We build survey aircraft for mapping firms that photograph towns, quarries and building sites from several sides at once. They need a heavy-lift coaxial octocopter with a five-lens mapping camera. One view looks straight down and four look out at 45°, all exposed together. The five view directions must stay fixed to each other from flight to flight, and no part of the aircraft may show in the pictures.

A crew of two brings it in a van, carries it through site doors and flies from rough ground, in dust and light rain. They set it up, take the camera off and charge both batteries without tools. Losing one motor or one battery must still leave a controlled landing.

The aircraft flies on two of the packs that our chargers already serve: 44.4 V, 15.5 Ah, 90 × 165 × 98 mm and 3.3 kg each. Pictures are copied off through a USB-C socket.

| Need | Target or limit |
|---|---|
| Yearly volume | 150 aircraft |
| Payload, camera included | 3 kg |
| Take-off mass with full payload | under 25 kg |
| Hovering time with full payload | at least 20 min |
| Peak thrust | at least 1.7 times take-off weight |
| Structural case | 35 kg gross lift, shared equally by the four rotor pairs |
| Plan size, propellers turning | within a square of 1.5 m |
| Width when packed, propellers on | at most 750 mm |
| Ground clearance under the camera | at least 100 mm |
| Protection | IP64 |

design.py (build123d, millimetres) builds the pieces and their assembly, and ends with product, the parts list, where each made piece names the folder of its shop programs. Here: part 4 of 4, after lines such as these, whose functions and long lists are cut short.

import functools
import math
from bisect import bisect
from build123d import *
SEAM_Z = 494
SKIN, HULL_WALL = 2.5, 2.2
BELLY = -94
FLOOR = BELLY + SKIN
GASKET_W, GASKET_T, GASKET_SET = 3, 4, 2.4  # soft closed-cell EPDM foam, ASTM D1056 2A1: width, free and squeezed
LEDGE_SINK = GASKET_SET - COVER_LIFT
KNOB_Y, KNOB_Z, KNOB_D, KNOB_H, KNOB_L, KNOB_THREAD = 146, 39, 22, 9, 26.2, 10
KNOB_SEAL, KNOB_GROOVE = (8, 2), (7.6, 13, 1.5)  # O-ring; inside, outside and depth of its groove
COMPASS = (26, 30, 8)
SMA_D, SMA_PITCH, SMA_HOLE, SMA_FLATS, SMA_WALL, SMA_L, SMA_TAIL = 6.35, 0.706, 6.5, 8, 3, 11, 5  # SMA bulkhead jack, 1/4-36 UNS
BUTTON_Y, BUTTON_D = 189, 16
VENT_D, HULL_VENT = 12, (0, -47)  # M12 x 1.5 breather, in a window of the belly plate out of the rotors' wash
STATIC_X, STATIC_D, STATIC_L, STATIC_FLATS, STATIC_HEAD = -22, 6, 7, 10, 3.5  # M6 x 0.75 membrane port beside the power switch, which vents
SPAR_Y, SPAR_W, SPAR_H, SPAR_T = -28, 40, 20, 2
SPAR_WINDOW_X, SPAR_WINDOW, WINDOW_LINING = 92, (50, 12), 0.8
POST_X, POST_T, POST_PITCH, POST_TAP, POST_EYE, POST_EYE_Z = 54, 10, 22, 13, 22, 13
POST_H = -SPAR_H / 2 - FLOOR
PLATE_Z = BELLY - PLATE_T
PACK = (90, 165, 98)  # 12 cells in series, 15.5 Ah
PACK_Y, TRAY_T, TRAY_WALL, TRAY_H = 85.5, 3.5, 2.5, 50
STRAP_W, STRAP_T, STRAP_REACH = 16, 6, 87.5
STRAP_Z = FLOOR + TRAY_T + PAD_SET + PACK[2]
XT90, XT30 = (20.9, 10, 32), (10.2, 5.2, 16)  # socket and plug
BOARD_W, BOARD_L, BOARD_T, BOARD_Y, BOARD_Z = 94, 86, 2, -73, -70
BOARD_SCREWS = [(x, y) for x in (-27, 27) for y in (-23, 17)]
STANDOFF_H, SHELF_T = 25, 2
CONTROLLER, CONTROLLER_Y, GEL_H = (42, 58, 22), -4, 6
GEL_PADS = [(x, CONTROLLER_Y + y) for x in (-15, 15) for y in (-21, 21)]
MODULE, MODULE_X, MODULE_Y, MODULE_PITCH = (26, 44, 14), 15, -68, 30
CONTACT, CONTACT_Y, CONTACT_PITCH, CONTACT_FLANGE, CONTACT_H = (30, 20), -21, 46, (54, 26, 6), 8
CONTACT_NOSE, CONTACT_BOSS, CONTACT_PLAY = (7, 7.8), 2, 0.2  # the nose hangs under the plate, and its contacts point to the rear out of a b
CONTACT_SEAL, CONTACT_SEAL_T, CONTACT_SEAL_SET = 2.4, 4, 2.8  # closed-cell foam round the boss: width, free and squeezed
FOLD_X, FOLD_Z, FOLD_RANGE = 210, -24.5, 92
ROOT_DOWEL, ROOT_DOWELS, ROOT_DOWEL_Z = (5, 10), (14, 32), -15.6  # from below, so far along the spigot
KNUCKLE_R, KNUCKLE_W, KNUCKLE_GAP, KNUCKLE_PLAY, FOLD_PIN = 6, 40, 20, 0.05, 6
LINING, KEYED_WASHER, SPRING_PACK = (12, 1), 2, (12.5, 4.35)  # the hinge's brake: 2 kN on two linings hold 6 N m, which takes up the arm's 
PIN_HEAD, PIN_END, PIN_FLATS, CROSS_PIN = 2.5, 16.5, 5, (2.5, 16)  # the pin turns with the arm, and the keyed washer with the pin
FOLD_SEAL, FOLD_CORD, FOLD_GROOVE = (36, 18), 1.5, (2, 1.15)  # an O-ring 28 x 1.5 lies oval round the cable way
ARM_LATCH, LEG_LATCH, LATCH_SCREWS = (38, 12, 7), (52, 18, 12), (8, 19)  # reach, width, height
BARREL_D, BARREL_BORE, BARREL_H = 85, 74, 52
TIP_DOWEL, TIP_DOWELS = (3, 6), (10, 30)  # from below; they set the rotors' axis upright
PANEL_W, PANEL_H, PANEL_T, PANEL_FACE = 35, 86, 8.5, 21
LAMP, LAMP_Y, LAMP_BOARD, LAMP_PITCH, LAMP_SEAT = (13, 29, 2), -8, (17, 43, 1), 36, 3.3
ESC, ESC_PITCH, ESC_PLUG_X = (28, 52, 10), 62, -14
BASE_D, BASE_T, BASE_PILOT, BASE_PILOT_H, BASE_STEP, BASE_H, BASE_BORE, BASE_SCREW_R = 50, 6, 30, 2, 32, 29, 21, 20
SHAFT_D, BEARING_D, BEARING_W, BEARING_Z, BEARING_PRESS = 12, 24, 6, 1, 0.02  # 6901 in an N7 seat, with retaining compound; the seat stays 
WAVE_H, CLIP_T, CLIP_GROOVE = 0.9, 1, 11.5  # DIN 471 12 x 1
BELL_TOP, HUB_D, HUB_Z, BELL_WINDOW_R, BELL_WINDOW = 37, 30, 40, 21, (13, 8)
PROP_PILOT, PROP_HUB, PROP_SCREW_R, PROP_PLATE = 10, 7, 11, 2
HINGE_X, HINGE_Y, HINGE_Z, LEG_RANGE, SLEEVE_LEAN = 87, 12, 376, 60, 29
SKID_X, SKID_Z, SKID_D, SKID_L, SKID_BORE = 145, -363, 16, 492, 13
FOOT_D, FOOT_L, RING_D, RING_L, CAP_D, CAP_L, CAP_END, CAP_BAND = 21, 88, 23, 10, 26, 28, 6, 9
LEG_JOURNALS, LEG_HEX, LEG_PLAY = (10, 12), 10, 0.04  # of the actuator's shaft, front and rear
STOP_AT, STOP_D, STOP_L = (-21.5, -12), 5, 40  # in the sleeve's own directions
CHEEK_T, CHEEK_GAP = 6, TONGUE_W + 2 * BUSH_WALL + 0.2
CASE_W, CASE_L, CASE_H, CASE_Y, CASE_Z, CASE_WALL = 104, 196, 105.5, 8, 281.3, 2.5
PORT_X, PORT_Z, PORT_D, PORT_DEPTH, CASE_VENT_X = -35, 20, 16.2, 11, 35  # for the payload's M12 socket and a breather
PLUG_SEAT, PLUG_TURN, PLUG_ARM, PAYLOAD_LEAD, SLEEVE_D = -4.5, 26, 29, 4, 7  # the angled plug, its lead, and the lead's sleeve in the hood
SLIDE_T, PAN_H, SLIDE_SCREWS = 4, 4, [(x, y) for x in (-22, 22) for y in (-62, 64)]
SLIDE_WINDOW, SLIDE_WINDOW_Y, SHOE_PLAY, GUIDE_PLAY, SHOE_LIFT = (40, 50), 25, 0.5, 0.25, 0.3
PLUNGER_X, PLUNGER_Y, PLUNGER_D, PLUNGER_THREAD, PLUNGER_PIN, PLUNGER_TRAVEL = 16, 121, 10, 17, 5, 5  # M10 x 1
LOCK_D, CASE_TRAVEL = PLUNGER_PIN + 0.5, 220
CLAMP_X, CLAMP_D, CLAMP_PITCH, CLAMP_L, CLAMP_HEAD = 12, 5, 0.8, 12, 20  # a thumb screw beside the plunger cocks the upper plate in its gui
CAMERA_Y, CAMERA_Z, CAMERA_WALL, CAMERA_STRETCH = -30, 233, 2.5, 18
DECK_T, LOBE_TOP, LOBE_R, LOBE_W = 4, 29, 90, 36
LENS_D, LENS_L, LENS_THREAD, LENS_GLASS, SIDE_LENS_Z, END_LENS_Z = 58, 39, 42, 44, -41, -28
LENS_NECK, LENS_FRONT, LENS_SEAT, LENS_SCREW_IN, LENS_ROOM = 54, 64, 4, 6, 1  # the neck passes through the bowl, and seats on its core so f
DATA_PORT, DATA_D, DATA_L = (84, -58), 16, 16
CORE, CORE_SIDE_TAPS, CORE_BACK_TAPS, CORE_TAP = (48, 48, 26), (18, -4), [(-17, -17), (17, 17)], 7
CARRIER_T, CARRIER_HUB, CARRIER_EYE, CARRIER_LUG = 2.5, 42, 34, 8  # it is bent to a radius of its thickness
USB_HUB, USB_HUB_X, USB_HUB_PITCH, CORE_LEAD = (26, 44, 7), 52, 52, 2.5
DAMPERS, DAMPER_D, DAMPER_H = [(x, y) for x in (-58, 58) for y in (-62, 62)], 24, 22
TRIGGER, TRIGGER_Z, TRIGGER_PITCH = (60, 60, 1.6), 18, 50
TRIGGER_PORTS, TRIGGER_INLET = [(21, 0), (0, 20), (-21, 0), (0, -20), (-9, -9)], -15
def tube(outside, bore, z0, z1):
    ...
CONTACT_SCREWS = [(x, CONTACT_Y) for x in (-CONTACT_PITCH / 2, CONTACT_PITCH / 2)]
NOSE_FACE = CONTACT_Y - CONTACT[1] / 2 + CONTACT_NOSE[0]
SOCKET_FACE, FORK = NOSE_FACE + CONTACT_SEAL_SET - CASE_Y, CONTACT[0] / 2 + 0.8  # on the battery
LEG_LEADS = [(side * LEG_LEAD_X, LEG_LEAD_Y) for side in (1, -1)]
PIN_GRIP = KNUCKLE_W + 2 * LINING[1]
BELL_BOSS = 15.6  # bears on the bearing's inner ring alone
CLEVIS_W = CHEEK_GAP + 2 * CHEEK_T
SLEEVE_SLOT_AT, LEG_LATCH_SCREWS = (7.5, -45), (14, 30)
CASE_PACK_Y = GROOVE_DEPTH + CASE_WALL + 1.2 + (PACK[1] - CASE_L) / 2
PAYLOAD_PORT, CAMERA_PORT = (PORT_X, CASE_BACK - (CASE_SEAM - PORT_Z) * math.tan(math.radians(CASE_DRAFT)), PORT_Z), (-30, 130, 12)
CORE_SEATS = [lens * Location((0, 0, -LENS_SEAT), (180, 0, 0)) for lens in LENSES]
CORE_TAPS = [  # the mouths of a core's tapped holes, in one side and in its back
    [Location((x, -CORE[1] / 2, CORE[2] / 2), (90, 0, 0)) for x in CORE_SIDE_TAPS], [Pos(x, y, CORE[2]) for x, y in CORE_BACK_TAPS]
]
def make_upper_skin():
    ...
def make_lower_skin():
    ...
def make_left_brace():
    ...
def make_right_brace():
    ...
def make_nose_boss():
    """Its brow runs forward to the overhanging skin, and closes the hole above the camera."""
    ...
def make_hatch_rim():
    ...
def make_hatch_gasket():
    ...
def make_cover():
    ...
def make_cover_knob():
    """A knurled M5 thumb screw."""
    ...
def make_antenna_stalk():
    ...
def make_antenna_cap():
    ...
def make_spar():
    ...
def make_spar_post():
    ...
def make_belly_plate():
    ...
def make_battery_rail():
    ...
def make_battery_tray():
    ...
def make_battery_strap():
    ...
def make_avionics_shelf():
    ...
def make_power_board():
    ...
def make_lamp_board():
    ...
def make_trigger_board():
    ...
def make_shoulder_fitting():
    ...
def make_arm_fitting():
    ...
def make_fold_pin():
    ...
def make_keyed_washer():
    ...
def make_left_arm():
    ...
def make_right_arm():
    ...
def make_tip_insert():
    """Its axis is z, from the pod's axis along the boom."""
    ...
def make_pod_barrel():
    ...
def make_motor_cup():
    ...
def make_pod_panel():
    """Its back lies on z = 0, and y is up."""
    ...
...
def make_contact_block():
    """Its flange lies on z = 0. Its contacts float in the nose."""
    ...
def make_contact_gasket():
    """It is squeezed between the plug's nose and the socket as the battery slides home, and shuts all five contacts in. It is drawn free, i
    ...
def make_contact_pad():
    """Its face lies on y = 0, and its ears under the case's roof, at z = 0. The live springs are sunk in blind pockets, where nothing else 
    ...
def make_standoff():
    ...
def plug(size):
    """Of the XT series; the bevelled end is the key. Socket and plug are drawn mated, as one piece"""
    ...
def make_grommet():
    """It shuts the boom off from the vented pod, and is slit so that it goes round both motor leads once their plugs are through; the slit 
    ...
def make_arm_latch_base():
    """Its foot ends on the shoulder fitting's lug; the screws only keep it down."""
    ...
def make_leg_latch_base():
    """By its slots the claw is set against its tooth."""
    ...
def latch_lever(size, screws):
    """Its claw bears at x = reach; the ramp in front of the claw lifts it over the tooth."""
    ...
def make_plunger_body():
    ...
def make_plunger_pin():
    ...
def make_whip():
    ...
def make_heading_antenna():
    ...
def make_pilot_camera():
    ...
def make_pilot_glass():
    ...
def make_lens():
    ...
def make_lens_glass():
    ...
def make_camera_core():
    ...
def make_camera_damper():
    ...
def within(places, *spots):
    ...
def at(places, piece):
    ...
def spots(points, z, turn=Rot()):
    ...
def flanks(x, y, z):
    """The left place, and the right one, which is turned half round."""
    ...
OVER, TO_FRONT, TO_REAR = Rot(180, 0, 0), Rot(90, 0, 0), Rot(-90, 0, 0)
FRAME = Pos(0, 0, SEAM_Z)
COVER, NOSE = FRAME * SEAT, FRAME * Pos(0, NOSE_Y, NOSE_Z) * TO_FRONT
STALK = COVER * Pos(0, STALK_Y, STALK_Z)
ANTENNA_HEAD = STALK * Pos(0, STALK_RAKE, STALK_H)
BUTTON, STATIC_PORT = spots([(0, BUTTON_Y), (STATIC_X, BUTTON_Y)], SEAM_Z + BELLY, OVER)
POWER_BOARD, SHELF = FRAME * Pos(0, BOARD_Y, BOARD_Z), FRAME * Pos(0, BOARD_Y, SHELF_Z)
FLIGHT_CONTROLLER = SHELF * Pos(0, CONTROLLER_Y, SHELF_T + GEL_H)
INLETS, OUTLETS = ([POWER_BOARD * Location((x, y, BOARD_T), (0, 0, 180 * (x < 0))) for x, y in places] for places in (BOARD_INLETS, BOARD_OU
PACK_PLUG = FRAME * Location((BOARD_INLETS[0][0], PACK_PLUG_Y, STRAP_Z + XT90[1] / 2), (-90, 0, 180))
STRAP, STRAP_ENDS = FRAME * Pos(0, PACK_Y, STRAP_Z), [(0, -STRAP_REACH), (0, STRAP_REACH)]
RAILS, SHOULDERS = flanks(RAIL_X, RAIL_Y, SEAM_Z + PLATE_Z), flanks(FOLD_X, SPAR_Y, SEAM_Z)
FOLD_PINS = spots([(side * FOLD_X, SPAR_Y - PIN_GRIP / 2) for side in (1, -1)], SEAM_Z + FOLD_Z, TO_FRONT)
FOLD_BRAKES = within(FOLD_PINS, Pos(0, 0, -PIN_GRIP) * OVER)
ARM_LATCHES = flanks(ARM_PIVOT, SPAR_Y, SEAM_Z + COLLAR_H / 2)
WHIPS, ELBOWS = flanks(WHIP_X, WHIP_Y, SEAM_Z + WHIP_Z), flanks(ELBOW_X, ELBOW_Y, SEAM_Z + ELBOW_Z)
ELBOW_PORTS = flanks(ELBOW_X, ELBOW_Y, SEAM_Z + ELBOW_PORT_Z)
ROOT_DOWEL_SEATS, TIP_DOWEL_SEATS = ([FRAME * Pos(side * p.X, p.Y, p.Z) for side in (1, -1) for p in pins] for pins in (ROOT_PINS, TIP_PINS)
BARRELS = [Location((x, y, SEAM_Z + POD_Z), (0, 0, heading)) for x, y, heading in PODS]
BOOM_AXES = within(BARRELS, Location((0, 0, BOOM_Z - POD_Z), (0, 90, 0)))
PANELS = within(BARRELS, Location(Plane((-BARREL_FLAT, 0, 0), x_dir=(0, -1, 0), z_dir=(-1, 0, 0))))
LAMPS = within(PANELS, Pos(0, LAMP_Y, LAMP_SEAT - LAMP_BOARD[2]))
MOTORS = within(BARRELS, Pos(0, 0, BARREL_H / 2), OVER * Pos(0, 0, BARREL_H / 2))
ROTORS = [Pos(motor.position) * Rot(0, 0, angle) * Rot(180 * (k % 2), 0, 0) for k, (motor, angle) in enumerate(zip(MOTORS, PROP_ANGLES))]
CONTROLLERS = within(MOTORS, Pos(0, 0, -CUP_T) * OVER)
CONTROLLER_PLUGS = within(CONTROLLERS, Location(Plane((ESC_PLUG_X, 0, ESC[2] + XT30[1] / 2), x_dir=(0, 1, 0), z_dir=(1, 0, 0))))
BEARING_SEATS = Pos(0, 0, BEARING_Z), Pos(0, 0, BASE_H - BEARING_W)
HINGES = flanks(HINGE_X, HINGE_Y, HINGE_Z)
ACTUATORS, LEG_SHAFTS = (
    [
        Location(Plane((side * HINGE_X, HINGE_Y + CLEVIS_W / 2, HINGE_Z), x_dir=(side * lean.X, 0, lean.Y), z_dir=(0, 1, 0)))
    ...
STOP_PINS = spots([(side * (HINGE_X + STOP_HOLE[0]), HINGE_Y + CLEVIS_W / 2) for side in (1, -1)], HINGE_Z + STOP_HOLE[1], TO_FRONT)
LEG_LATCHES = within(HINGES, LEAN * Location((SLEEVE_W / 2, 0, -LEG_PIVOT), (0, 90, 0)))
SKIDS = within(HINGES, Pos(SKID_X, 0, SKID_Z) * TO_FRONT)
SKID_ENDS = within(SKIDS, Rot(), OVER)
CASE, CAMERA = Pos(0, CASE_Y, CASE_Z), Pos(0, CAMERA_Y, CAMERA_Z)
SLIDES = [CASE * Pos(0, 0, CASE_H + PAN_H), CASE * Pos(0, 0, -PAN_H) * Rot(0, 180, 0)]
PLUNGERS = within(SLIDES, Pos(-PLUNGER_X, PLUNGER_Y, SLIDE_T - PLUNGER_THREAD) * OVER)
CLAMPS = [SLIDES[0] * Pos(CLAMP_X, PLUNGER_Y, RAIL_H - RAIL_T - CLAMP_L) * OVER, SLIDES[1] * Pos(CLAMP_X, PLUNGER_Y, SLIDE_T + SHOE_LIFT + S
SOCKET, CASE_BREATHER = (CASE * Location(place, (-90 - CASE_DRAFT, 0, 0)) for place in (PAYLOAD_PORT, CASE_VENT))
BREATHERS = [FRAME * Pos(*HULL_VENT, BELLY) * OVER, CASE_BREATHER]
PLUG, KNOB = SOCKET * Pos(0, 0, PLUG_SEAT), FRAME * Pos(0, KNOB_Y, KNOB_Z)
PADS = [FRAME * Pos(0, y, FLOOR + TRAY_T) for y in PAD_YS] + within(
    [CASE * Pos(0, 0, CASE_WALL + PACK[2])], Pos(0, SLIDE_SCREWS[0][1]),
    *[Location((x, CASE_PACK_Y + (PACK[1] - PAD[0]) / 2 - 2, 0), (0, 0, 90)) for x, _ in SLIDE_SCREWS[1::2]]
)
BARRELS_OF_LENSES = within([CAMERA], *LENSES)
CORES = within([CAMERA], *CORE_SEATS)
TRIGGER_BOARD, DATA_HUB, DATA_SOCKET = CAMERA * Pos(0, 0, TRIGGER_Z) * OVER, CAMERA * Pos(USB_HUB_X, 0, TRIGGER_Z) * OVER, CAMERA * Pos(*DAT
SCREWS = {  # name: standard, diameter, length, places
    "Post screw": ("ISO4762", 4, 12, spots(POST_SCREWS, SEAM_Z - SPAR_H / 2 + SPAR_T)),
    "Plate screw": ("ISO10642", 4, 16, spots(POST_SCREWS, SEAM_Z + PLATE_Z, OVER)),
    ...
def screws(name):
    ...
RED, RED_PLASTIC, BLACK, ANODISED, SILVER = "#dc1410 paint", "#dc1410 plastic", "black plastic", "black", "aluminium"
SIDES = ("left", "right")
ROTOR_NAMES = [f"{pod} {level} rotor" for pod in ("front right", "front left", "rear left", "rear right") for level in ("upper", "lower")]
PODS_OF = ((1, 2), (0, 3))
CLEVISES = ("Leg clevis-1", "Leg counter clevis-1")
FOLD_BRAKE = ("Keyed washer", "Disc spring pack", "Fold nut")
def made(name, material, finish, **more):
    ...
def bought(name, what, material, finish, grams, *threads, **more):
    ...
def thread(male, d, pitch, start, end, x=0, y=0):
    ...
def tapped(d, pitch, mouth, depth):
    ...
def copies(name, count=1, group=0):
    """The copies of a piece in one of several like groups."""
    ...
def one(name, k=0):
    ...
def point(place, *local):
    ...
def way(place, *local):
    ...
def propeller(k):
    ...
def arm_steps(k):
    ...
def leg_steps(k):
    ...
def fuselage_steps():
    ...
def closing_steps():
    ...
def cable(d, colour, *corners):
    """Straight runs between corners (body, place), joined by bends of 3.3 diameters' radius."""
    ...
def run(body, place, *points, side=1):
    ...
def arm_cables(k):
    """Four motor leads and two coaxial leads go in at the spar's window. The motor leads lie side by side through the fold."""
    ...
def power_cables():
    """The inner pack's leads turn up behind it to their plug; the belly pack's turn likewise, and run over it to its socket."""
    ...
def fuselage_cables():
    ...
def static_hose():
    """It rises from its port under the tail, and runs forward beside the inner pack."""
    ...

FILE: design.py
def camera_cables():
    """Each core has a lead to the trigger board, low over the carrier."""
    camera, (x, _, z), gland = functools.partial(run, "belly battery", CAMERA), CAMERA_PORT, run("belly battery", PLUG, (0, PLUG_ARM, PLUG_TURN))
    socket, hub, end = TRIGGER_Z - 6, TRIGGER_Z - 5, USB_HUB[1] / 2
    low, inner, outer = socket - 3.3 * CORE_LEAD, USB_HUB_X - USB_HUB[0] / 2, USB_HUB_X + USB_HUB[0] / 2

    def leaving(k, aside, z):
        """Straight out of a core's back, up to a height."""
        back, out = (CORE_SEATS[k] * Pos(0, aside, CORE[2])).position, Plane(CORE_SEATS[k]).z_dir
        return [tuple(back), tuple(back + out * (z - back.Z) / out.Z)]

    found = [cable(PAYLOAD_LEAD, "black", *gland, *camera((x, gland[0][1].Y - CAMERA_Y, z), (x, 70, z), (TRIGGER_INLET, 50, z), (TRIGGER_INLET, TRIGGER[1] / 2, z)))]
    found += [cable(CORE_LEAD, "grey", *camera(*leaving(k, 0, low), (*port, low), (*port, socket))) for k, port in enumerate(TRIGGER_PORTS[:4])]
    found.append(cable(CORE_LEAD, "grey", *camera((*TRIGGER_PORTS[4], -CARRIER_T), (*TRIGGER_PORTS[4], socket))))
    (port_x, port_y), port_z = DATA_PORT, DECK_T - DATA_L + 3
    data = [
        [*leaving(0, 10, -4), (50, -10, TRIGGER_Z - USB_HUB[2])],
        [*leaving(1, 12, hub), (12, 52, hub), (44, 31, hub), (44, end, hub)],
        [*leaving(2, -12, 9), (-35, -34, 9), (60, -34, 9), (60, -end, hub)],
        [*leaving(3, -12, hub), (12, -52, hub), (44, -31, hub), (44, -end, hub)],
        [(9, 10, -CARRIER_T), (9, 10, 6), (32, 10, 6), (inner, 10, hub)],
        [(port_x, port_y + DATA_D / 2, port_z), (port_x, -32, port_z), (port_x, -30, hub), (outer, -15, hub)]
    ]
    return found + [cable(CORE_LEAD, "blue", *camera(*corners)) for corners in data]


if __name__ == "__main__":
    assembly = Compound(children=[
        FRAME * make_lower_skin(),  # Lower skin-1
        FRAME * make_upper_skin(),  # Upper skin-1
        FRAME * make_left_brace(),  # Left brace-1
        FRAME * make_right_brace(),  # Right brace-1
        NOSE * make_nose_boss(),  # Nose boss-1
        NOSE * make_pilot_camera(),  # Pilot camera-1
        NOSE * make_pilot_glass(),  # Pilot glass-1
        BUTTON * make_power_button(),  # Power button-1
        BUTTON * Pos(0, 0, -SKIN) * panel_nut(BUTTON_D, 18, 3),  # Button nut-1
        *at(BREATHERS, make_breather()),  # Breather
        *at(within(BREATHERS, Pos(0, 0, -SKIN)), panel_nut(VENT_D, 17, 4)),  # Breather nut
        STATIC_PORT * make_static_port(),  # Static port-1
        STATIC_PORT * Pos(0, 0, -SKIN) * panel_nut(STATIC_D, STATIC_FLATS, 3),  # Static nut-1
        *at(spots(LEG_LEADS, SEAM_Z + BELLY), make_lead_grommet()),  # Lead grommet
        COVER * make_hatch_rim(),  # Hatch rim-1
        COVER * Pos(0, 0, -LEDGE_SINK - (GASKET_T - GASKET_SET) / 2) * make_hatch_gasket(),  # Hatch gasket-1
        COVER * make_cover(),  # Cover-1
        KNOB * Pos(0, 0, KNOB_SEAL[1] / 2 - KNOB_GROOVE[2]) * o_ring(*KNOB_SEAL),  # Knob seal-1
        KNOB * make_cover_knob(),  # Cover knob-1
        STALK * make_antenna_stalk(),  # Antenna stalk-1
        ANTENNA_HEAD * make_antenna_cap(),  # Antenna cap-1
        ANTENNA_HEAD * Pos(0, 0, 1 - COMPASS[2]) * cased(COMPASS),  # Compass-1
        *at(WHIPS + ELBOWS, make_antenna_jack()),  # Antenna jack
        *at(within(WHIPS + ELBOWS, OVER), panel_nut(SMA_D, SMA_FLATS, 1.7)),  # Jack nut
        *at(WHIPS, make_whip()),  # Whip antenna
        FRAME * Pos(0, SPAR_Y, 0) * make_spar(),  # Spar-1
        *at(spots([(side * SPAR_WINDOW_X, SPAR_Y - SPAR_W / 2) for side in (1, -1)], SEAM_Z, TO_FRONT), make_spar_grommet()),  # Spar grommet
        *at(flanks(POST_X, SPAR_Y, SEAM_Z + FLOOR + POST_H / 2), make_spar_post()),  # Spar post
        FRAME * Pos(0, 0, PLATE_Z) * make_belly_plate(),  # Belly plate-1
        *at(RAILS, make_battery_rail()),  # Battery rail
        FRAME * Pos(0, PACK_Y, FLOOR) * make_battery_tray(),  # Battery tray-1
        *at([FRAME * Pos(0, PACK_Y, STRAP_Z - PACK[2]), CASE * Pos(0, CASE_PACK_Y, CASE_WALL)], cased(PACK, 3)),  # Battery pack
        *at(PADS, make_battery_pad()),  # Battery pad
        STRAP * make_battery_strap(),  # Battery strap-1
        *at(within([STRAP], *spots(STRAP_ENDS, 0)), heat_set_insert(3, 5)),  # Strap insert
        FRAME * Pos(0, CONTACT_Y, FLOOR) * make_contact_block(),  # Contact block-1
        FRAME * Pos(0, NOSE_FACE - (CONTACT_SEAL_T - CONTACT_SEAL_SET) / 2, PLATE_Z - CONTACT_PLAY - CONTACT_NOSE[1] / 2) * TO_REAR * make_contact_gasket(),  # Contact gasket-1
        *at(within([POWER_BOARD], *spots(BOARD_SCREWS, 0)), heat_set_insert(3, 5)),  # Board insert
        POWER_BOARD * make_power_board(),  # Power board-1
        *at(INLETS + [PACK_PLUG], plug(XT90)),  # Pack plug
        *at(OUTLETS + CONTROLLER_PLUGS, plug(XT30)),  # Motor plug
        *at(within([POWER_BOARD], *spots(BOARD_SCREWS, BOARD_T)), make_standoff()),  # Standoff
        SHELF * make_avionics_shelf(),  # Avionics shelf-1
        *at(within([SHELF], *spots(GEL_PADS, SHELF_T)), cased((12, 12, GEL_H), 1)),  # Gel pad
        FLIGHT_CONTROLLER * make_flight_controller(),  # Flight controller-1
        SHELF * Pos(MODULE_X, MODULE_Y, SHELF_T) * make_module(),  # Receiver-1
        SHELF * Pos(-MODULE_X, MODULE_Y, SHELF_T) * make_module(),  # Radio-1
        *at(SHOULDERS, make_shoulder_fitting()),  # Shoulder fitting
        *at(within(SHOULDERS, Location(Plane.YZ.offset(-FOLD_GROOVE[1]))), make_fold_seal()),  # Fold seal
        *at(FOLD_PINS, make_fold_pin()),  # Fold pin
        *at(within(SHOULDERS, Location((1 - KNUCKLE_R, 0, FOLD_Z), (0, 90, 0))), dowel(*CROSS_PIN)),  # Cross pin
        *at(within(FOLD_PINS, Pos(0, 0, -LINING[1]), Pos(0, 0, -PIN_GRIP)), tube(LINING[0], FOLD_PIN + 0.2, 0, LINING[1])),  # Fold lining
        *at(FOLD_BRAKES, make_keyed_washer()),  # Keyed washer
        *at(within(FOLD_BRAKES, Pos(0, 0, KEYED_WASHER)), tube(SPRING_PACK[0], FOLD_PIN + 0.2, 0, SPRING_PACK[1])),  # Disc spring pack
        *at(within(FOLD_BRAKES, Pos(0, 0, KEYED_WASHER + SPRING_PACK[1])), make_fold_nut()),  # Fold nut
        *at(within(ARM_LATCHES, *[Pos(x, 0, 0) for x in LATCH_SCREWS]), heat_set_insert(3, 5)),  # Latch insert
        *at(ARM_LATCHES, make_arm_latch_base()),  # Arm latch base
        *at(ARM_LATCHES, latch_lever(ARM_LATCH, LATCH_SCREWS)),  # Arm latch lever
        *at(within(SHOULDERS, Rot(0, 0, 180)), make_arm_fitting()),  # Arm fitting
        FRAME * make_left_arm(),  # Left arm-1
        FRAME * make_right_arm(),  # Right arm-1
        *at(ROOT_DOWEL_SEATS, dowel(*ROOT_DOWEL)),  # Root dowel
        *at(TIP_DOWEL_SEATS, dowel(*TIP_DOWEL)),  # Tip dowel
        *at(ELBOW_PORTS, make_elbow_plug()),  # Elbow plug
        *at(ELBOWS, make_heading_antenna()),  # Heading antenna
        *at(BOOM_AXES, make_tip_insert()),  # Tip insert
        *at(BARRELS, make_pod_barrel()),  # Pod barrel
        *at(within(BOOM_AXES, Pos(0, 0, BARREL_BORE / 2)), make_grommet()),  # Grommet
        *at(PANELS, make_pod_panel()),  # Pod panel
        *at(LAMPS, make_lamp_board()),  # Lamp board
        *at(within(PANELS, Pos(0, LAMP_Y, PANEL_T - LAMP[2])), make_lamp_window()),  # Lamp window
        *at(MOTORS, make_motor_cup()),  # Motor cup
        *at(CONTROLLERS, eared_case(ESC, ESC_PITCH, 2, 2.8)),  # Speed controller
        *at(MOTORS, make_motor_base()),  # Motor base
        *at(MOTORS, make_stator()),  # Stator
        *at(within(MOTORS, *BEARING_SEATS), make_outer_ring()),  # Bearing outer ring
        *at(within(ROTORS, *BEARING_SEATS), tube(15.8, SHAFT_D, 0, BEARING_W)),  # Bearing inner ring
        *at(ROTORS, make_motor_shaft()),  # Motor shaft
        *at(ROTORS, make_motor_bell()),  # Motor bell
        *at(ROTORS, make_magnet_ring()),  # Magnet ring
        *at(ROTORS, tube(BELL_BOSS, SHAFT_D + 0.2, BEARING_Z - WAVE_H, BEARING_Z)),  # Wave washer
        *at(within(ROTORS, Pos(0, 0, BEARING_Z - WAVE_H - CLIP_T)), make_circlip()),  # Circlip
        *at(within(ROTORS[::2], Pos(0, 0, HUB_Z + PROP_HUB / 2)), make_upper_propeller()),  # Upper propeller
        *at(within(ROTORS[1::2], Pos(0, 0, HUB_Z + PROP_HUB / 2) * OVER), make_lower_propeller()),  # Lower propeller
        *at(within(ROTORS, Pos(0, 0, HUB_Z + PROP_HUB)), make_propeller_plate()),  # Propeller plate
        HINGES[0] * make_leg_clevis(),  # Leg clevis-1
        HINGES[1] * make_leg_counter_clevis(),  # Leg counter clevis-1
        *at(STOP_PINS, dowel(STOP_D, STOP_L)),  # Stop pin
        *at(ACTUATORS, make_leg_actuator()),  # Leg actuator
        *at(LEG_SHAFTS, make_actuator_shaft()),  # Actuator shaft

        *at(within(HINGES, LEAN), make_leg_sleeve()),  # Leg sleeve
        *at(within(LEG_SHAFTS, Pos(0, 0, CHEEK_T - CLEVIS_W)), leg_bush(LEG_JOURNALS[0])),  # Leg bush
        *at(within(LEG_SHAFTS, Pos(0, 0, -CHEEK_T) * OVER), leg_bush(LEG_JOURNALS[1])),  # Drive bush
        *at(LEG_LATCHES, make_leg_latch_base()),  # Leg latch base
        *at(LEG_LATCHES, latch_lever(LEG_LATCH, LEG_LATCH_SCREWS)),  # Leg latch lever
        *at(HINGES, make_leg_half()),  # Leg half
        *at(HINGES, make_leg_counter_half()),  # Leg counter half
        *at(SKIDS, tube(SKID_D, SKID_BORE, -SKID_L / 2, SKID_L / 2)),  # Skid tube
        *at(within(SKID_ENDS, Pos(0, 0, FOOT_L / 2)), make_skid_collar()),  # Skid collar
        *at(within(SKID_ENDS, Pos(0, 0, SKID_L / 2 + CAP_END - CAP_L)), make_skid_cap()),  # Skid cap
        CASE * make_battery_base(),  # Battery base-1
        CASE * make_battery_shell(),  # Battery shell-1
        *at(within(SLIDES, *spots(SLIDE_SCREWS, 0)), heat_set_insert(4, 5)),  # Slide insert
        *at(SLIDES, make_slide_plate()),  # Slide plate
        CASE * Pos(0, SOCKET_FACE, CASE_H + PAN_H - CASE_WALL) * make_contact_pad(),  # Contact pad-1
        *at(within(PLUNGERS, Pos(0, 0, SLIDE_T - PLUNGER_THREAD)), thin_nut()),  # Plunger nut
        *at(PLUNGERS, make_plunger_body()),  # Plunger body
        *at(PLUNGERS, make_plunger_pin()),  # Plunger pin
        *at(CLAMPS, make_clamp_screw()),  # Clamp screw
        SOCKET * make_payload_socket(),  # Payload socket-1
        SOCKET * Pos(0, 0, -CASE_WALL) * panel_nut(16, 19, 3),  # Socket nut-1
        PLUG * make_payload_plug(),  # Payload plug-1
        Pos(0, CAMERA_Y, CASE_Z) * make_payload_shoe(),  # Payload shoe-1
        *at(within([CAMERA], *spots(DAMPERS, DECK_T)), make_camera_damper()),  # Camera damper
        CAMERA * make_camera_hood(),  # Camera hood-1
        CAMERA * Location(CAMERA_PORT, (-90, 0, 0)) * tube(SLEEVE_D, PAYLOAD_LEAD, -9, 9),  # Lead sleeve-1
        CAMERA * make_camera_bowl(),  # Camera bowl-1
        *at(BARRELS_OF_LENSES[:4], make_lens_guard()),  # Lens guard
        TRIGGER_BOARD * make_trigger_board(),  # Trigger board-1
        DATA_HUB * eared_case(USB_HUB, USB_HUB_PITCH, TRIGGER[2], 3.2),  # Data hub-1
        DATA_SOCKET * make_data_socket(),  # Data socket-1
        DATA_SOCKET * Pos(0, 0, -DECK_T) * panel_nut(DATA_D, 19, 3),  # Data nut-1
        CAMERA * make_camera_carrier(),  # Camera carrier-1
        *at(CORES, make_camera_core()),  # Camera core
        *at(BARRELS_OF_LENSES, make_lens()),  # Lens
        *at(within(BARRELS_OF_LENSES, Pos(0, 0, LENS_L - 12)), make_lens_glass()),  # Lens glass
        *screws("Post screw"),  # Post screw
        *screws("Plate screw"),  # Plate screw
        *screws("Tray screw"),  # Tray screw
        *screws("Rail screw"),  # Rail screw
        *screws("Strap screw"),  # Strap screw
        *screws("Contact screw"),  # Contact screw
        *screws("Shelf screw"),  # Shelf screw
        *screws("Module screw"),  # Module screw
        *screws("Stalk screw"),  # Stalk screw
        *screws("Arm latch screw"),  # Arm latch screw
        *screws("Pod screw"),  # Pod screw
        *screws("Panel screw"),  # Panel screw
        *screws("Lamp screw"),  # Lamp screw
        *screws("Tie screw"),  # Tie screw
        *screws("Motor screw"),  # Motor screw
        *screws("Controller screw"),  # Controller screw
        *screws("Propeller screw"),  # Propeller screw
        *screws("Clevis screw"),  # Clevis screw
        *screws("Actuator screw"),  # Actuator screw
        *screws("Leg latch screw"),  # Leg latch screw
        *screws("Slide screw"),  # Slide screw
        *screws("Shoe screw"),  # Shoe screw
        *screws("Damper screw"),  # Damper screw
        *screws("Core screw"),  # Core screw
        *screws("Hood screw"),  # Hood screw
        *screws("Trigger screw"),  # Trigger screw
        *screws("Hub screw"),  # Hub screw
    ])

    NYLON, AL6061, AL7075 = "PA6-GF30", "aluminium 6061-T6", "aluminium 7075-T6"
    MOTOR_KIT = "frameless outrunner motor kit 5216, 24 slots, 28 poles, 160 rpm/V, 44.4 V, 1 kW peak"
    ARM_CATCH, LEG_CATCH = "spring claw latch 38 x 12, stainless, 3 kN", "spring claw latch 52 x 18, stainless, blackened, 3 kN"
    LENS, BULLET = "35 mm mapping lens, M42 mount", "bullet camera 16 mm, 12 V 1 W, sealed"
    PLUNGER, PUSH_BUTTON = "index plunger M10x1, pin 5, travel 5, with rest position", "sealed latching power switch M16, two poles, 60 V 3 A"
    M12 = "sealed M12 panel socket with nut, coding A, 4 contacts, 250 V 4 A"
    SMA, VENT = "sealed SMA bulkhead jack with nut, on a coaxial pigtail", "membrane breather M12 x 1.5 with nut, IP68, opens as a relief valve at 0.15 bar"
    STATIC = "membrane static port M6 x 0.75 with nut and hose nipple, IP68, 0.3 l/min at 70 mbar"
    RETRACT = "landing gear retract actuator, worm gearbox, 60 deg travel in 2 s, 3 N m, 12 V 8 W, CAN, locks at both ends against 60 N m"
    USB, BUSH = "sealed USB-C panel socket M16 with cap and nut", "mild steel strip with sintered bronze and PTFE lining"
    SMA_SOCKET = thread(False, SMA_D, SMA_PITCH, 2, SMA_L - SMA_WALL)
    product = {
        "name": "Coaxial octocopter with a five-lens mapping camera",
        "yearly": 150,
        "pieces": {
            **made("Lower skin", NYLON, RED),
            **made("Upper skin", NYLON, RED),
            **made("Left arm", "aluminium A356", RED),
            **made("Right arm", "aluminium A356", RED),
            **made("Left brace", "PA12", RED),
            **made("Right brace", "PA12", RED),
            **made("Nose boss", "PA12", RED),
            **made("Leg half", NYLON, RED),
            **made("Leg counter half", NYLON, RED),
            **made("Battery base", "PC-ABS V0", RED_PLASTIC),
            **made("Battery shell", "PC-ABS V0", RED_PLASTIC),
            **made(
                "Slide plate", AL6061, ANODISED,
                threads=[thread(False, PLUNGER_D, 1, SLIDE_T, 0, -PLUNGER_X, PLUNGER_Y), thread(False, CLAMP_D, CLAMP_PITCH, SLIDE_T, 0, CLAMP_X, PLUNGER_Y)]
            ),
            **made("Battery tray", "PA12", BLACK),
            **made("Cover", "PA12", "black paint"),
            **made("Antenna stalk", "PA12", BLACK),
            **made("Antenna cap", "PA12", BLACK),
            **made("Pod panel", "PA12", BLACK),
            **made("Payload shoe", "PA12", BLACK),
            **made("Lens guard", "PA12", BLACK),
            **made("Camera hood", "ASA", BLACK),
            **made("Camera bowl", "ASA", BLACK),
            **made("Camera carrier", "aluminium 5052-H32", SILVER),
            **made("Hatch rim", "aluminium 5052-H32", SILVER),
            **made("Hatch gasket", "foam", "black rubber"),
            **made("Contact gasket", "foam", "black rubber"),
            **made("Lamp window", "acrylic", "white plastic"),
            **made("Skid cap", "rubber EPDM", "black rubber"),
            **made("Belly plate", AL7075, ANODISED),
            **made("Battery strap", AL6061, SILVER, threads=[thread(False, 5, 0.8, STRAP_T, 0, 0, KNOB_Y - PACK_Y)]),
            **made("Avionics shelf", AL6061, SILVER),
            **made("Propeller plate", AL6061, ANODISED),
            **made("Spar", AL6061, SILVER),
            **made("Spar post", AL6061, SILVER),
            **made("Battery rail", AL6061, ANODISED),
            **made("Shoulder fitting", AL7075, SILVER),
            **made("Arm fitting", AL7075, SILVER),
            **made("Leg clevis", AL7075, ANODISED),
            **made("Leg counter clevis", AL7075, ANODISED),
            **made("Leg sleeve", AL7075, ANODISED),
            **made("Tip insert", AL6061, ANODISED),
            **made("Pod barrel", AL6061, ANODISED),
            **made("Motor cup", AL6061, ANODISED),
            **made("Motor base", AL6061, ANODISED),
            **made("Motor bell", AL6061, ANODISED),
            **made("Skid collar", AL6061, ANODISED),
            **made("Cover knob", AL6061, ANODISED, threads=[thread(True, 5, 0.8, KNOB_THREAD - KNOB_L, -KNOB_L)]),
            **made("Motor shaft", "stainless steel 303", "stainless steel"),
            **made("Fold pin", "alloy steel 42CrMo4", "zinc steel", threads=[thread(True, FOLD_PIN, 1, -PIN_GRIP - KEYED_WASHER, -PIN_GRIP - PIN_END)]),
            **made("Keyed washer", "stainless spring steel 301", "stainless steel"),
            **made("Power board", "FR4", "green"),
            **made("Lamp board", "FR4", "white"),
            **made("Trigger board", "FR4", "green"),
            **bought("Stator", MOTOR_KIT, "electrical steel and copper", "copper", 165),
            **bought("Magnet ring", MOTOR_KIT, "steel and magnets", "blackened steel", 75),
            "Bearing outer ring": {"bought": "BEARING 6901"}, "Bearing inner ring": {"bought": "BEARING 6901"},
            **bought("Wave washer", "wave spring washer 15.6 x 12.2 x 0.4, 80 N at 0.9", "spring steel", "bright steel", 0.25, flexible=True),
            **bought("Circlip", "shaft circlip DIN 471 12 x 1, groove 11.5 x 1.1", "spring steel", "blackened spring steel", 0.5),
            **bought("Upper propeller", "carbon propeller 21.5 x 7.3 in, anticlockwise", "carbon fibre", "#1e1e20 plastic", 45),
            **bought("Lower propeller", "carbon propeller 21.5 x 7.3 in, clockwise", "carbon fibre", "#1e1e20 plastic", 45),
            **bought("Speed controller", "potted brushless speed controller, 12 cells, 40 A, PWM input, 12 V 0.5 A lamp output", "aluminium", ANODISED, 55),
            **bought(
                "Battery pack", "hard-case lithium battery pack 44.4 V 15.5 Ah with protection board, 125 A fuse, balancer and thermistor",
                "lithium cells in a polycarbonate case", "dark grey plastic", 3300
            ),
            **bought(
                "Flight controller",
                "redundant flight controller 5 V 3 W with three inertial sensors, barometer with hose nipple, two battery inputs, 8 PWM outputs and CAN",
                "aluminium", ANODISED, 110
            ),
            **bought(
                "Receiver", "dual-antenna RTK satellite receiver module 5 V 2 W", "aluminium", SILVER, 30,
                *[thread(False, 2.5, 0.45, 0, 6, 0, y) for y in (-MODULE_PITCH / 2, MODULE_PITCH / 2)]
            ),
            **bought(
                "Radio", "control, telemetry and video radio module 12 V 4 W", "aluminium", SILVER, 35,
                *[thread(False, 2.5, 0.45, 0, 6, 0, y) for y in (-MODULE_PITCH / 2, MODULE_PITCH / 2)]
            ),
            **bought("Compass", "compass and satellite antenna module 5 V 0.3 W", "ABS", BLACK, 18),
            **bought("Gel pad", "self-adhesive damping pad 12 x 12 x 6", "silicone", "grey rubber", 1),
            **bought("Pilot camera", BULLET, "aluminium", SILVER, 21),
            **bought("Pilot glass", BULLET, "glass", "#101820 plastic", 1),
            **bought("Whip antenna", "whip antenna 217 mm with SMA plug and sealed base", "sheathed wire", BLACK, 24, SMA_SOCKET),
            **bought("Heading antenna", "helical satellite antenna 32 x 58 with SMA plug and sealed base", "ABS", BLACK, 30, SMA_SOCKET),
            **bought("Antenna jack", SMA, "brass, gilt", "gold", 3.5, thread(True, SMA_D, SMA_PITCH, SMA_L - SMA_WALL, -1)),
            **bought("Jack nut", SMA, "brass, gilt", "gold", 0.4, thread(False, SMA_D, SMA_PITCH, 0, -1.7)),
            **bought("Breather", VENT, "pa66", BLACK, 2.5, thread(True, VENT_D, 1.5, 0, -10)),
            **bought("Breather nut", VENT, "pa66", BLACK, 0.7, thread(False, VENT_D, 1.5, 0, -4)),
            **bought("Static port", STATIC, "stainless steel 304", "stainless steel", 3.5, thread(True, STATIC_D, 0.75, 0, -STATIC_L)),
            **bought("Static nut", STATIC, "stainless steel 304", "stainless steel", 1.4, thread(False, STATIC_D, 0.75, 0, -3)),
            **bought("Power button", PUSH_BUTTON, "stainless steel 304", "stainless steel", 16, thread(True, BUTTON_D, 1, 0, -15)),
            **bought("Button nut", PUSH_BUTTON, "nickel brass", "nickel", 2.4, thread(False, BUTTON_D, 1, 0, -3)),
            **bought("Payload socket", M12, "brass, nickel plated", "nickel", 17, thread(True, 16, 1.5, 0, -PORT_DEPTH), thread(False, 12, 1, 4, -5)),
            **bought("Socket nut", M12, "brass, nickel plated", "nickel", 2.8, thread(False, 16, 1.5, 0, -3)),
            **bought("Payload plug", "sealed M12 elbow plug, coding A, 4 pins, 250 V 4 A", "pa66", BLACK, 22.8, thread(True, 12, 1, 8.5, 0)),
            **bought(
                "Contact block", "potted blind-mate battery plug that floats 0.8 mm each way, 2 blades 60 V 120 A and 3 pins 3 A", "PBT and gilt copper", BLACK, 28,
                *[thread(False, 3, 0.5, 0, CONTACT_FLANGE[2] - 0.7, x) for x, _ in CONTACT_SCREWS]
            ),
            **bought("Contact pad", "potted blind-mate battery socket, finger-proof, 2 poles 60 V 120 A and 3 poles 3 A", "PBT and gilt copper", BLACK, 14),
            **bought(
                "Standoff", "brass pillar M3 x 25 with a stud 6 long", "brass", "brass", 5.6, thread(True, 3, 0.5, -0.75, -6),
                thread(False, 3, 0.5, STANDOFF_H, STANDOFF_H - 8)
            ),
            **bought("Arm latch base", ARM_CATCH, "stainless steel 304", "stainless steel", 4),
            **bought("Arm latch lever", ARM_CATCH, "stainless steel 304", "stainless steel", 10),
            **bought("Leg latch base", LEG_CATCH, "stainless steel 304", "blackened steel", 12),
            **bought("Leg latch lever", LEG_CATCH, "stainless steel 304", "blackened steel", 28),
            **bought("Leg actuator", RETRACT, "aluminium", ANODISED, 170),
            **bought("Actuator shaft", RETRACT, "alloy steel 42CrMo4", "blackened steel", 35),
            **bought("Leg bush", "flanged composite bush 10 x 12 x 7, flange 18", BUSH, "tin-plated steel", 2.9),
            **bought("Drive bush", "flanged composite bush 12 x 14 x 7, flange 20", BUSH, "tin-plated steel", 3.5),
            **bought(
                "Clamp screw", "knurled thumb screw DIN 653 M5 x 12 with locking patch", "stainless steel 303", "stainless steel", 11.5,
                thread(True, CLAMP_D, CLAMP_PITCH, 0, -CLAMP_L)
            ),
            **bought("Skid tube", "carbon fibre tube 16 x 13, 492 long", "carbon fibre", "#1e1e20 plastic", 52),
            **bought("Plunger body", PLUNGER, "zinc steel", "zinc steel", 10, thread(True, PLUNGER_D, 1, -1, -PLUNGER_THREAD)),
            **bought("Plunger pin", PLUNGER, "steel pin, blackened, with a pa6 knob", "black", 10),
            **bought(
                "Camera damper", "silicone vibration damper 24 x 22, M4 female both ends", "silicone", "black rubber", 12, thread(False, 4, 0.7, 0, 7),
                thread(False, 4, 0.7, DAMPER_H, DAMPER_H - 7)
            ),
            **bought(
                "Camera core", "38 megapixel camera core, 12 V 3 W, M42 mount, 256 GB, USB 3, exposure output", "aluminium", ANODISED, 95,
                thread(False, LENS_THREAD, 0.75, 0, LENS_SCREW_IN + 2), *[tapped(3, 0.5, mouth, CORE_TAP) for mouth in CORE_TAPS[0] + CORE_TAPS[1]]
            ),
            **bought("Data hub", "USB 3 hub module, 5 ports, 5 V 0.5 W from the bus", "aluminium", SILVER, 14),
            **bought("Data socket", USB, "pa66", BLACK, 8, thread(True, DATA_D, 1, 0, -10)),
            **bought("Data nut", USB, "pa66", BLACK, 0.5, thread(False, DATA_D, 1, 0, -3)),
            **bought("Lens", LENS, "aluminium", ANODISED, 95, thread(True, LENS_THREAD, 0.75, -LENS_SEAT, -LENS_SEAT - LENS_SCREW_IN)),
            **bought("Lens glass", LENS, "glass", "clear", 25),
            **bought("Pack plug", "XT90 connector, socket with anti-spark plug, 90 A, 120 A peak", "nylon and gilt brass", "yellow plastic", 15),
            **bought("Motor plug", "XT30 connector, socket with plug, 30 A", "nylon and gilt brass", "yellow plastic", 2),
            **bought("Grommet", "split flanged sealing bush for a 16 mm hole and two 5 mm cables", "rubber EPDM", "black rubber", 2.4),
            **bought("Lead grommet", "cable grommet for a 6 mm hole and a 3 mm cable", "rubber EPDM", "black rubber", 0.2),
            **bought("Elbow plug", "blanking plug for a 20 mm hole", "rubber EPDM", "black rubber", 2),
            **bought("Lead sleeve", "cable sleeve 7 x 4, 18 long", "rubber EPDM", "black rubber", 0.6),
            **bought("Spar grommet", "flanged slot grommet 50 x 12", "rubber EPDM", "black rubber", 0.6),
            **bought("Fold seal", "O-ring 28 x 1.5, 50 Shore A, laid oval", "rubber EPDM", "black rubber", 0.2),
            **bought("Cross pin", "spring pin ISO 8752 2.5 x 16", "stainless spring steel 301", "stainless steel", 0.4),
            **bought("Fold lining", "friction washer 12 x 6.2 x 1, friction 0.3 to 0.35 dry", "phenolic laminate", "brown plastic", 0.12),
            **bought("Disc spring pack", "disc springs DIN 2093 A 12.5, two packs of three, free 4.8, 2 kN at 4.35", "stainless spring steel 301", "stainless steel", 3),
            **bought("Battery pad", "self-adhesive foam pad 60 x 16 x 3", "foam", "black rubber", 0.5),
            "Knob seal": {"bought": "ORING 8x2"},
            "Stop pin": {"bought": f"ISO2338 {STOP_D}x{STOP_L}"}, "Fold nut": {"bought": "ISO7040 M6"},
            **{name: {"bought": f"ISO2338 {d}x{length}"} for name, (d, length) in (("Root dowel", ROOT_DOWEL), ("Tip dowel", TIP_DOWEL))},
            **{name: {"bought": "INSERT M3x5"} for name in ("Board insert", "Strap insert", "Latch insert")}, "Slide insert": {"bought": "INSERT M4x5"},
            "Plunger nut": {"bought": "ISO4035 M10x1"},
            **{
                name: {"bought": f"{standard} {'M' * (standard != 'TAPPING')}{d}x{length}", "finish": "blackened steel"}
                for name, (standard, d, length, _) in SCREWS.items()
            },
        },
        "bodies": {
            "fuselage": ["Lower skin-1"],
            **{
                f"{side} arm": [
                    one(f"{side.title()} arm"), *[one(name, k) for name in ("Arm fitting", "Fold pin", "Cross pin", *FOLD_BRAKE, "Elbow plug", "Heading antenna")],
                    *copies("Fold lining", 2, k), one("Antenna jack", k + 2),
                    one("Jack nut", k + 2), *copies("Root dowel", 2, k), *copies("Tip dowel", 4, k),
                    *[copy for pod in PODS_OF[k] for copy in copies("Motor plug", 2, pod + 4)]
                ] + [
                    copy for pod in PODS_OF[k]
                    for name, count in (
                        ("Tip insert", 1), ("Pod barrel", 1), ("Grommet", 1), ("Pod panel", 1), ("Lamp board", 1), ("Lamp window", 1), ("Pod screw", 4),
                        ("Panel screw", 4), ("Lamp screw", 2), ("Tie screw", 4), ("Motor cup", 2), ("Speed controller", 2), ("Controller screw", 4),
                        ("Motor base", 2), ("Motor screw", 8), ("Stator", 2), ("Bearing outer ring", 4)
                    )
                    for copy in copies(name, count, pod)
                ]
                for k, side in enumerate(SIDES)
            },
            **{
                rotor: [
                    one(name, k) for name in ("Motor shaft", "Motor bell", "Magnet ring", "Wave washer", "Circlip", "Propeller plate")
                ] + [propeller(k), *copies("Bearing inner ring", 2, k), *copies("Propeller screw", 4, k)]
                for k, rotor in enumerate(ROTOR_NAMES)
            },
            **{
                f"{side} leg": [
                    one(name, k) for name in ("Leg sleeve", "Leg half", "Leg counter half", "Skid tube", "Leg latch base", "Leg latch lever", "Actuator shaft")
                ] + [copy for name in ("Skid collar", "Skid cap", "Leg latch screw") for copy in copies(name, 2, k)]
                for k, side in enumerate(SIDES)
            },
            **{f"{side} arm latch": [one("Arm latch lever", k)] for k, side in enumerate(SIDES)},
            "belly battery": ["Battery pack-2", "Plunger pin-2", "Clamp screw-2", "Breather-2", "Breather nut-2", *copies("Battery pad", 5)[2:]] + [copy for count, names in (
                (
                    1,
                    (
                        "Battery base", "Battery shell", "Contact pad", "Payload socket", "Socket nut", "Payload plug", "Payload shoe", "Camera hood",
                        "Camera bowl", "Camera carrier", "Lead sleeve", "Trigger board", "Data hub", "Data socket", "Data nut"
                    )
                ),
                (2, ("Slide plate", "Plunger body", "Plunger nut", "Hub screw")), (4, ("Camera damper", "Shoe screw", "Damper screw", "Trigger screw")),
                (4, ("Lens guard",)), (5, ("Camera core", "Lens", "Lens glass")), (10, ("Core screw",)),
                (8, ("Slide insert", "Slide screw", "Hood screw"))) for name in names for copy in copies(name, count)],
            "battery catch": ["Plunger pin-1"],
            "battery clamp": ["Clamp screw-1"],
        },
        "joins": [
            # The spar carries the arms; the skins are bonded to it, and to each other along their lip and rebate
            *[
                [a + "-1", b + "-1", "glue"]
                for a, b in (
                    ("Upper skin", "Lower skin"), ("Spar", "Lower skin"), ("Spar", "Upper skin"), ("Left brace", "Lower skin"), ("Right brace", "Lower skin"),
                    ("Nose boss", "Lower skin"), ("Pilot camera", "Nose boss"), ("Hatch rim", "Upper skin"), ("Hatch gasket", "Upper skin"),
                    ("Antenna cap", "Antenna stalk"), ("Compass", "Antenna stalk"), ("Contact pad", "Battery shell"), ("Battery shell", "Battery base"),
                    ("Lead sleeve", "Camera hood"), ("Contact gasket", "Contact block")
                )
            ],
            *[[a + "-1", b + "-1", "glue"] for a, b in (("Antenna stalk", "Cover"), ("Belly plate", "Lower skin"), ("Contact block", "Lower skin"))],
            *[[pad, "Battery pack-2" if k > 1 else "Battery tray-1", "glue"] for k, pad in enumerate(copies("Battery pad", 5))],
            ["Pack plug-3", "Battery pack-1", "rests"],
            *[[insert, host, "press"] for k, host in enumerate(("Battery shell-1", "Battery base-1")) for insert in copies("Slide insert", 4, k)],
            *[[pad, other, "glue"] for pad in copies("Gel pad", 4) for other in ("Avionics shelf-1", "Flight controller-1")],
            *[
                [insert, host, "press"]
                for name, count, host in (
                    ("Board insert", 4, "Lower skin-1"), ("Latch insert", 4, "Upper skin-1"), ("Strap insert", 2, "Battery tray-1")
                )
                for insert in copies(name, count)
            ],
            *[join for k, side in enumerate(SIDES) for arm in [one(f"{side.title()} arm")] for join in (
                [one("Shoulder fitting", k), "Spar-1", "glue"], [one("Spar grommet", k), "Spar-1", "glue"],
                [one("Fold seal", k), one("Shoulder fitting", k), "glue"], [one("Lead grommet", k), "Lower skin-1", "press"],
                # Fitting and tip inserts are bonded into the arm with toughened epoxy, on etched faces, and doweled before it sets
                *[[copy, arm, "glue"] for copy in (one("Arm fitting", k), *[one("Tip insert", pod) for pod in PODS_OF[k]])],
                *[[copy, arm, "press"] for copy in (*copies("Root dowel", 2, k), *copies("Tip dowel", 4, k), one("Elbow plug", k))],
                *[[one(name, k), CLEVISES[k], "press"] for name in ("Stop pin", "Leg bush", "Drive bush")],
                *[[one("Cross pin", k), one(name, k), "press"] for name in ("Arm fitting", "Fold pin")],
                [one("Leg counter half", k), one("Leg half", k), "glue"],
                *[[one("Skid tube", k), one(half, k), "glue"] for half in ("Leg half", "Leg counter half")],
                *[[copy, one("Skid tube", k), "glue"] for copy in copies("Skid collar", 2, k) + copies("Skid cap", 2, k)])],
            *[[one(a, k), one(b, k), how] for k in range(4) for a, b, how in (("Lamp window", "Pod panel", "glue"), ("Grommet", "Pod barrel", "press"))],
            *[[guard, "Camera bowl-1", "glue"] for guard in copies("Lens guard", 4)],
            *[[copy, "Power board-1", "solder"] for copy in copies("Pack plug", 2) + copies("Motor plug", 8)],
            *[[one("Motor plug", k + 8), one("Speed controller", k), "glue"] for k in range(8)],
            *[
                [one(a, k), one(b, k), how] for k in range(8)
                for a, b, how in (
                    ("Stator", "Motor base", "glue"), ("Magnet ring", "Motor bell", "glue"), ("Motor shaft", "Motor bell", "press"),
                    ("Circlip", "Motor shaft", "snap")
                )
            ],
            *[[one("Bearing outer ring", k), one("Motor base", k // 2), "press"] for k in range(16)],
            *[[one("Bearing inner ring", k), one("Motor shaft", k // 2), "glue"] for k in range(16)],
        ],
        "joints": [
            *[joint for k, side in enumerate(SIDES) for joint in (
                {
                    "name": f"{side} arm latch", "type": "hinge", "on": "fuselage", "moves": f"{side} arm latch",
                    "at": point(ARM_LATCHES[k], 0, 0, ARM_LATCH[2] / 2), "axis": way(ARM_LATCHES[k], 0, -1, 0), "range": [0, 15],
                    "holds_by": [one("Arm latch base", k), one("Arm latch lever", k)]
                },
                {
                    "name": f"{side} arm fold", "type": "hinge", "on": "fuselage", "moves": f"{side} arm", "at": point(SHOULDERS[k], 0, 0, FOLD_Z),
                    "axis": way(SHOULDERS[k], 0, 1, 0), "range": [0, FOLD_RANGE], "after": {f"{side} arm latch": 15},
                    "holds_by": [one("Arm latch lever", k), one("Arm fitting", k)]
                },
                {
                    "name": f"{side} leg swing", "type": "hinge", "on": "fuselage", "moves": f"{side} leg", "at": point(HINGES[k], 0, 0, 0),
                    "axis": way(HINGES[k], 0, -1, 0), "range": [0, LEG_RANGE]
                })],
            {
                "name": "belly battery", "type": "slide", "on": "fuselage", "moves": "belly battery", "at": point(SLIDES[0], 0, 0, SLIDE_T / 2),
                "axis": [0, 1, 0], "range": [-SHOE_PLAY, CASE_TRAVEL], "comes_out": True, "after": {"battery clamp": 360, "battery catch": PLUNGER_TRAVEL},
                "holds_by": ["Plunger pin-1", "Belly plate-1"]
            },
            {
                "name": "battery catch", "type": "slide", "on": "belly battery", "moves": "battery catch", "at": point(PLUNGERS[0], 0, 0, 0),
                "axis": [0, 0, -1], "range": [0, PLUNGER_TRAVEL], "holds_by": ["Plunger body-1", "Plunger pin-1"]
            },
            {
                "name": "battery clamp", "type": "screw", "on": "belly battery", "moves": "battery clamp", "at": point(CLAMPS[0], 0, 0, 0), "axis": [0, 0, -1],
                "pitch": CLAMP_PITCH, "range": [0, 360], "holds_by": ["Clamp screw-1", "Belly plate-1"]
            },
            *[
                {
                    "name": rotor, "type": "hinge", "on": f"{SIDES[k // 2 in PODS_OF[1]]} arm", "moves": rotor, "at": point(ROTORS[k], 0, 0, BASE_H / 2),
                    "axis": way(ROTORS[k], 0, 0, 1)
                }
                for k, rotor in enumerate(ROTOR_NAMES)
            ],
        ],
        "stops": [stop for k, side in enumerate(SIDES) for stop in (
            *[{"joint": f"{side} arm fold", "at": angle, "between": [one("Arm fitting", k), one("Shoulder fitting", k)]} for angle in (0, FOLD_RANGE)],
            *[{"joint": f"{side} leg swing", "at": angle, "between": [one("Leg sleeve", k), one("Stop pin", k)]} for angle in (0, LEG_RANGE)])]
        + [{"joint": "belly battery", "at": -SHOE_PLAY, "between": ["Slide plate-1", "Battery rail-1"]}],
        "drives": [
            {"joint": rotor, "by": [one("Stator", k), one("Magnet ring", k)], "rated": 0.9, "peak": 1.6, "speed": 5800 * 6, "brake": False}
            for k, rotor in enumerate(ROTOR_NAMES)
        ] + [
            {"joint": f"{side} leg swing", "by": [one("Leg actuator", k), one("Actuator shaft", k)], "rated": 3, "peak": 6, "speed": 30, "brake": True}
            for k, side in enumerate(SIDES)
        ],
        "tools": [{"on": "Payload shoe-1", "at": point(CAMERA, 0, 0, 0), "payload_kg": 3}],
        "balances": True,
        # Rails: 44.4 V from two packs, each through its protection board, 6 mm2 leads and an XT90 inlet of the power board (62 A in the hover, 208 A at peak, half from each).
        #   Behind each inlet stand a MOSFET switch and a shunt. Disarmed, the switch is an ideal diode, so that neither pack can charge the other.
        #   The flight controller reads each pack's volts and amperes, and arms only if both are there and within 0.5 V. It then ties them: both switches stay closed
        #   both ways, so the packs share the load (112 and 96 A at worst), take back what the braking rotors return (about 30 A, at 51 V at most), and one carries on
        #   without a gap if the other trips. The controller holds each pack's current under 120 A; one pack alone then lifts 1.5 times the weight.
        #   The inner pack is charged where it lies, by its own plug under the cover. The belly pack's five poles are plus, minus, the payload's supply, shutter and event.
        #   5 V 3 A twice and 12 V 3 A come from the power board's converters, each behind its own fuse; a 2 A fuse feeds the payload by the red lead.
        # Motors 1 to 8: each has a 40 A sensorless speed controller under its cup (8 A in the hover, 26 A at peak), reached from a 30 A fuse by one 5 mm lead
        #   with two 1.5 mm2 PTFE cores, a PWM pair and an XT30 at both ends. The pair has sockets of its own; the lead is drawn as one to its ends
        #   Each motor has its own PWM line behind a resistor, so that a short in one lead stops that motor alone.
        #   Three phase wires run on to the stator. No brakes or encoders. The lower controller of each pod feeds the lamp board.
        # Legs: each actuator has its own driver and end switches, and takes 12 V and CAN from the power board by one black lead. Nothing else is on that bus.
        # Flight controller: three grey leads, one for each 5 V rail with a pack's readings and a tie line, and one for the motors.
        #   It passes 5 V to the receiver and the compass, and 12 V to the radio and the pilot camera. Its barometer is shut off from the fuselage's air,
        #   and breathes by the white hose through the static port.
        # Camera: the flight controller's shutter and event lines run by the white leads, two poles and the payload socket to the trigger board.
        #   The board makes 12 V for the five cores, fires them and hears their exposures by one grey lead each. Their pictures leave by the blue leads, the hub and the USB socket.
        # Stop: each pole of the power switch turns one inlet's MOSFETs off, which leaves motors, avionics and camera dead. It closes to stop, against a 100k pull-up,
        #   so neither a broken lead nor dew drops anything in flight.
        "cables": [*power_cables(), *fuselage_cables(), *camera_cables(), *arm_cables(0), *arm_cables(1), static_hose()],
        "order": [*fuselage_steps(), *arm_steps(0), *arm_steps(1), *leg_steps(0), *leg_steps(1), *closing_steps()],
        "show": [
            *[
                {"move": {**{rotor: turn for rotor in ROTOR_NAMES}, **{f"{side} leg swing": swing for side in SIDES}}, "seconds": 2, "steady": True}
                for turn, swing in ((1440, LEG_RANGE), (2880, 0))
            ],
            {"move": {f"{side} arm latch": 15 for side in SIDES}, "seconds": 0.2},
            {"move": {f"{side} arm fold": FOLD_RANGE for side in SIDES}, "seconds": 0.9},
            {"move": {f"{side} arm fold": 0 for side in SIDES}, "seconds": 0.9},
            {"move": {f"{side} arm latch": 0 for side in SIDES}, "seconds": 0.2},
        ],
        "carries": [{"on": ["Payload shoe-1"], "newtons": 30}],
        # 18.65 kg empty and the 1.6 kg camera. The loads are the frame's case of 35 kg, a quarter on each pod, which it meets in gusts and turns; the motors' rating holds 25 kg in the hover
        "spec": {
            "grams": 20250, "volts": 44.4, "ip": 64,  # that of fuselage, arms and battery; the pods are vented, with varnished and potted parts, and the camera is only splash-proof
            "loads": [{"on": barrel, "newtons": 86, "way": [0, 0, 1], "at": point(place, 0, 0, 0)} for barrel, place in zip(copies("Pod barrel", 4), BARRELS)],
        },
    }
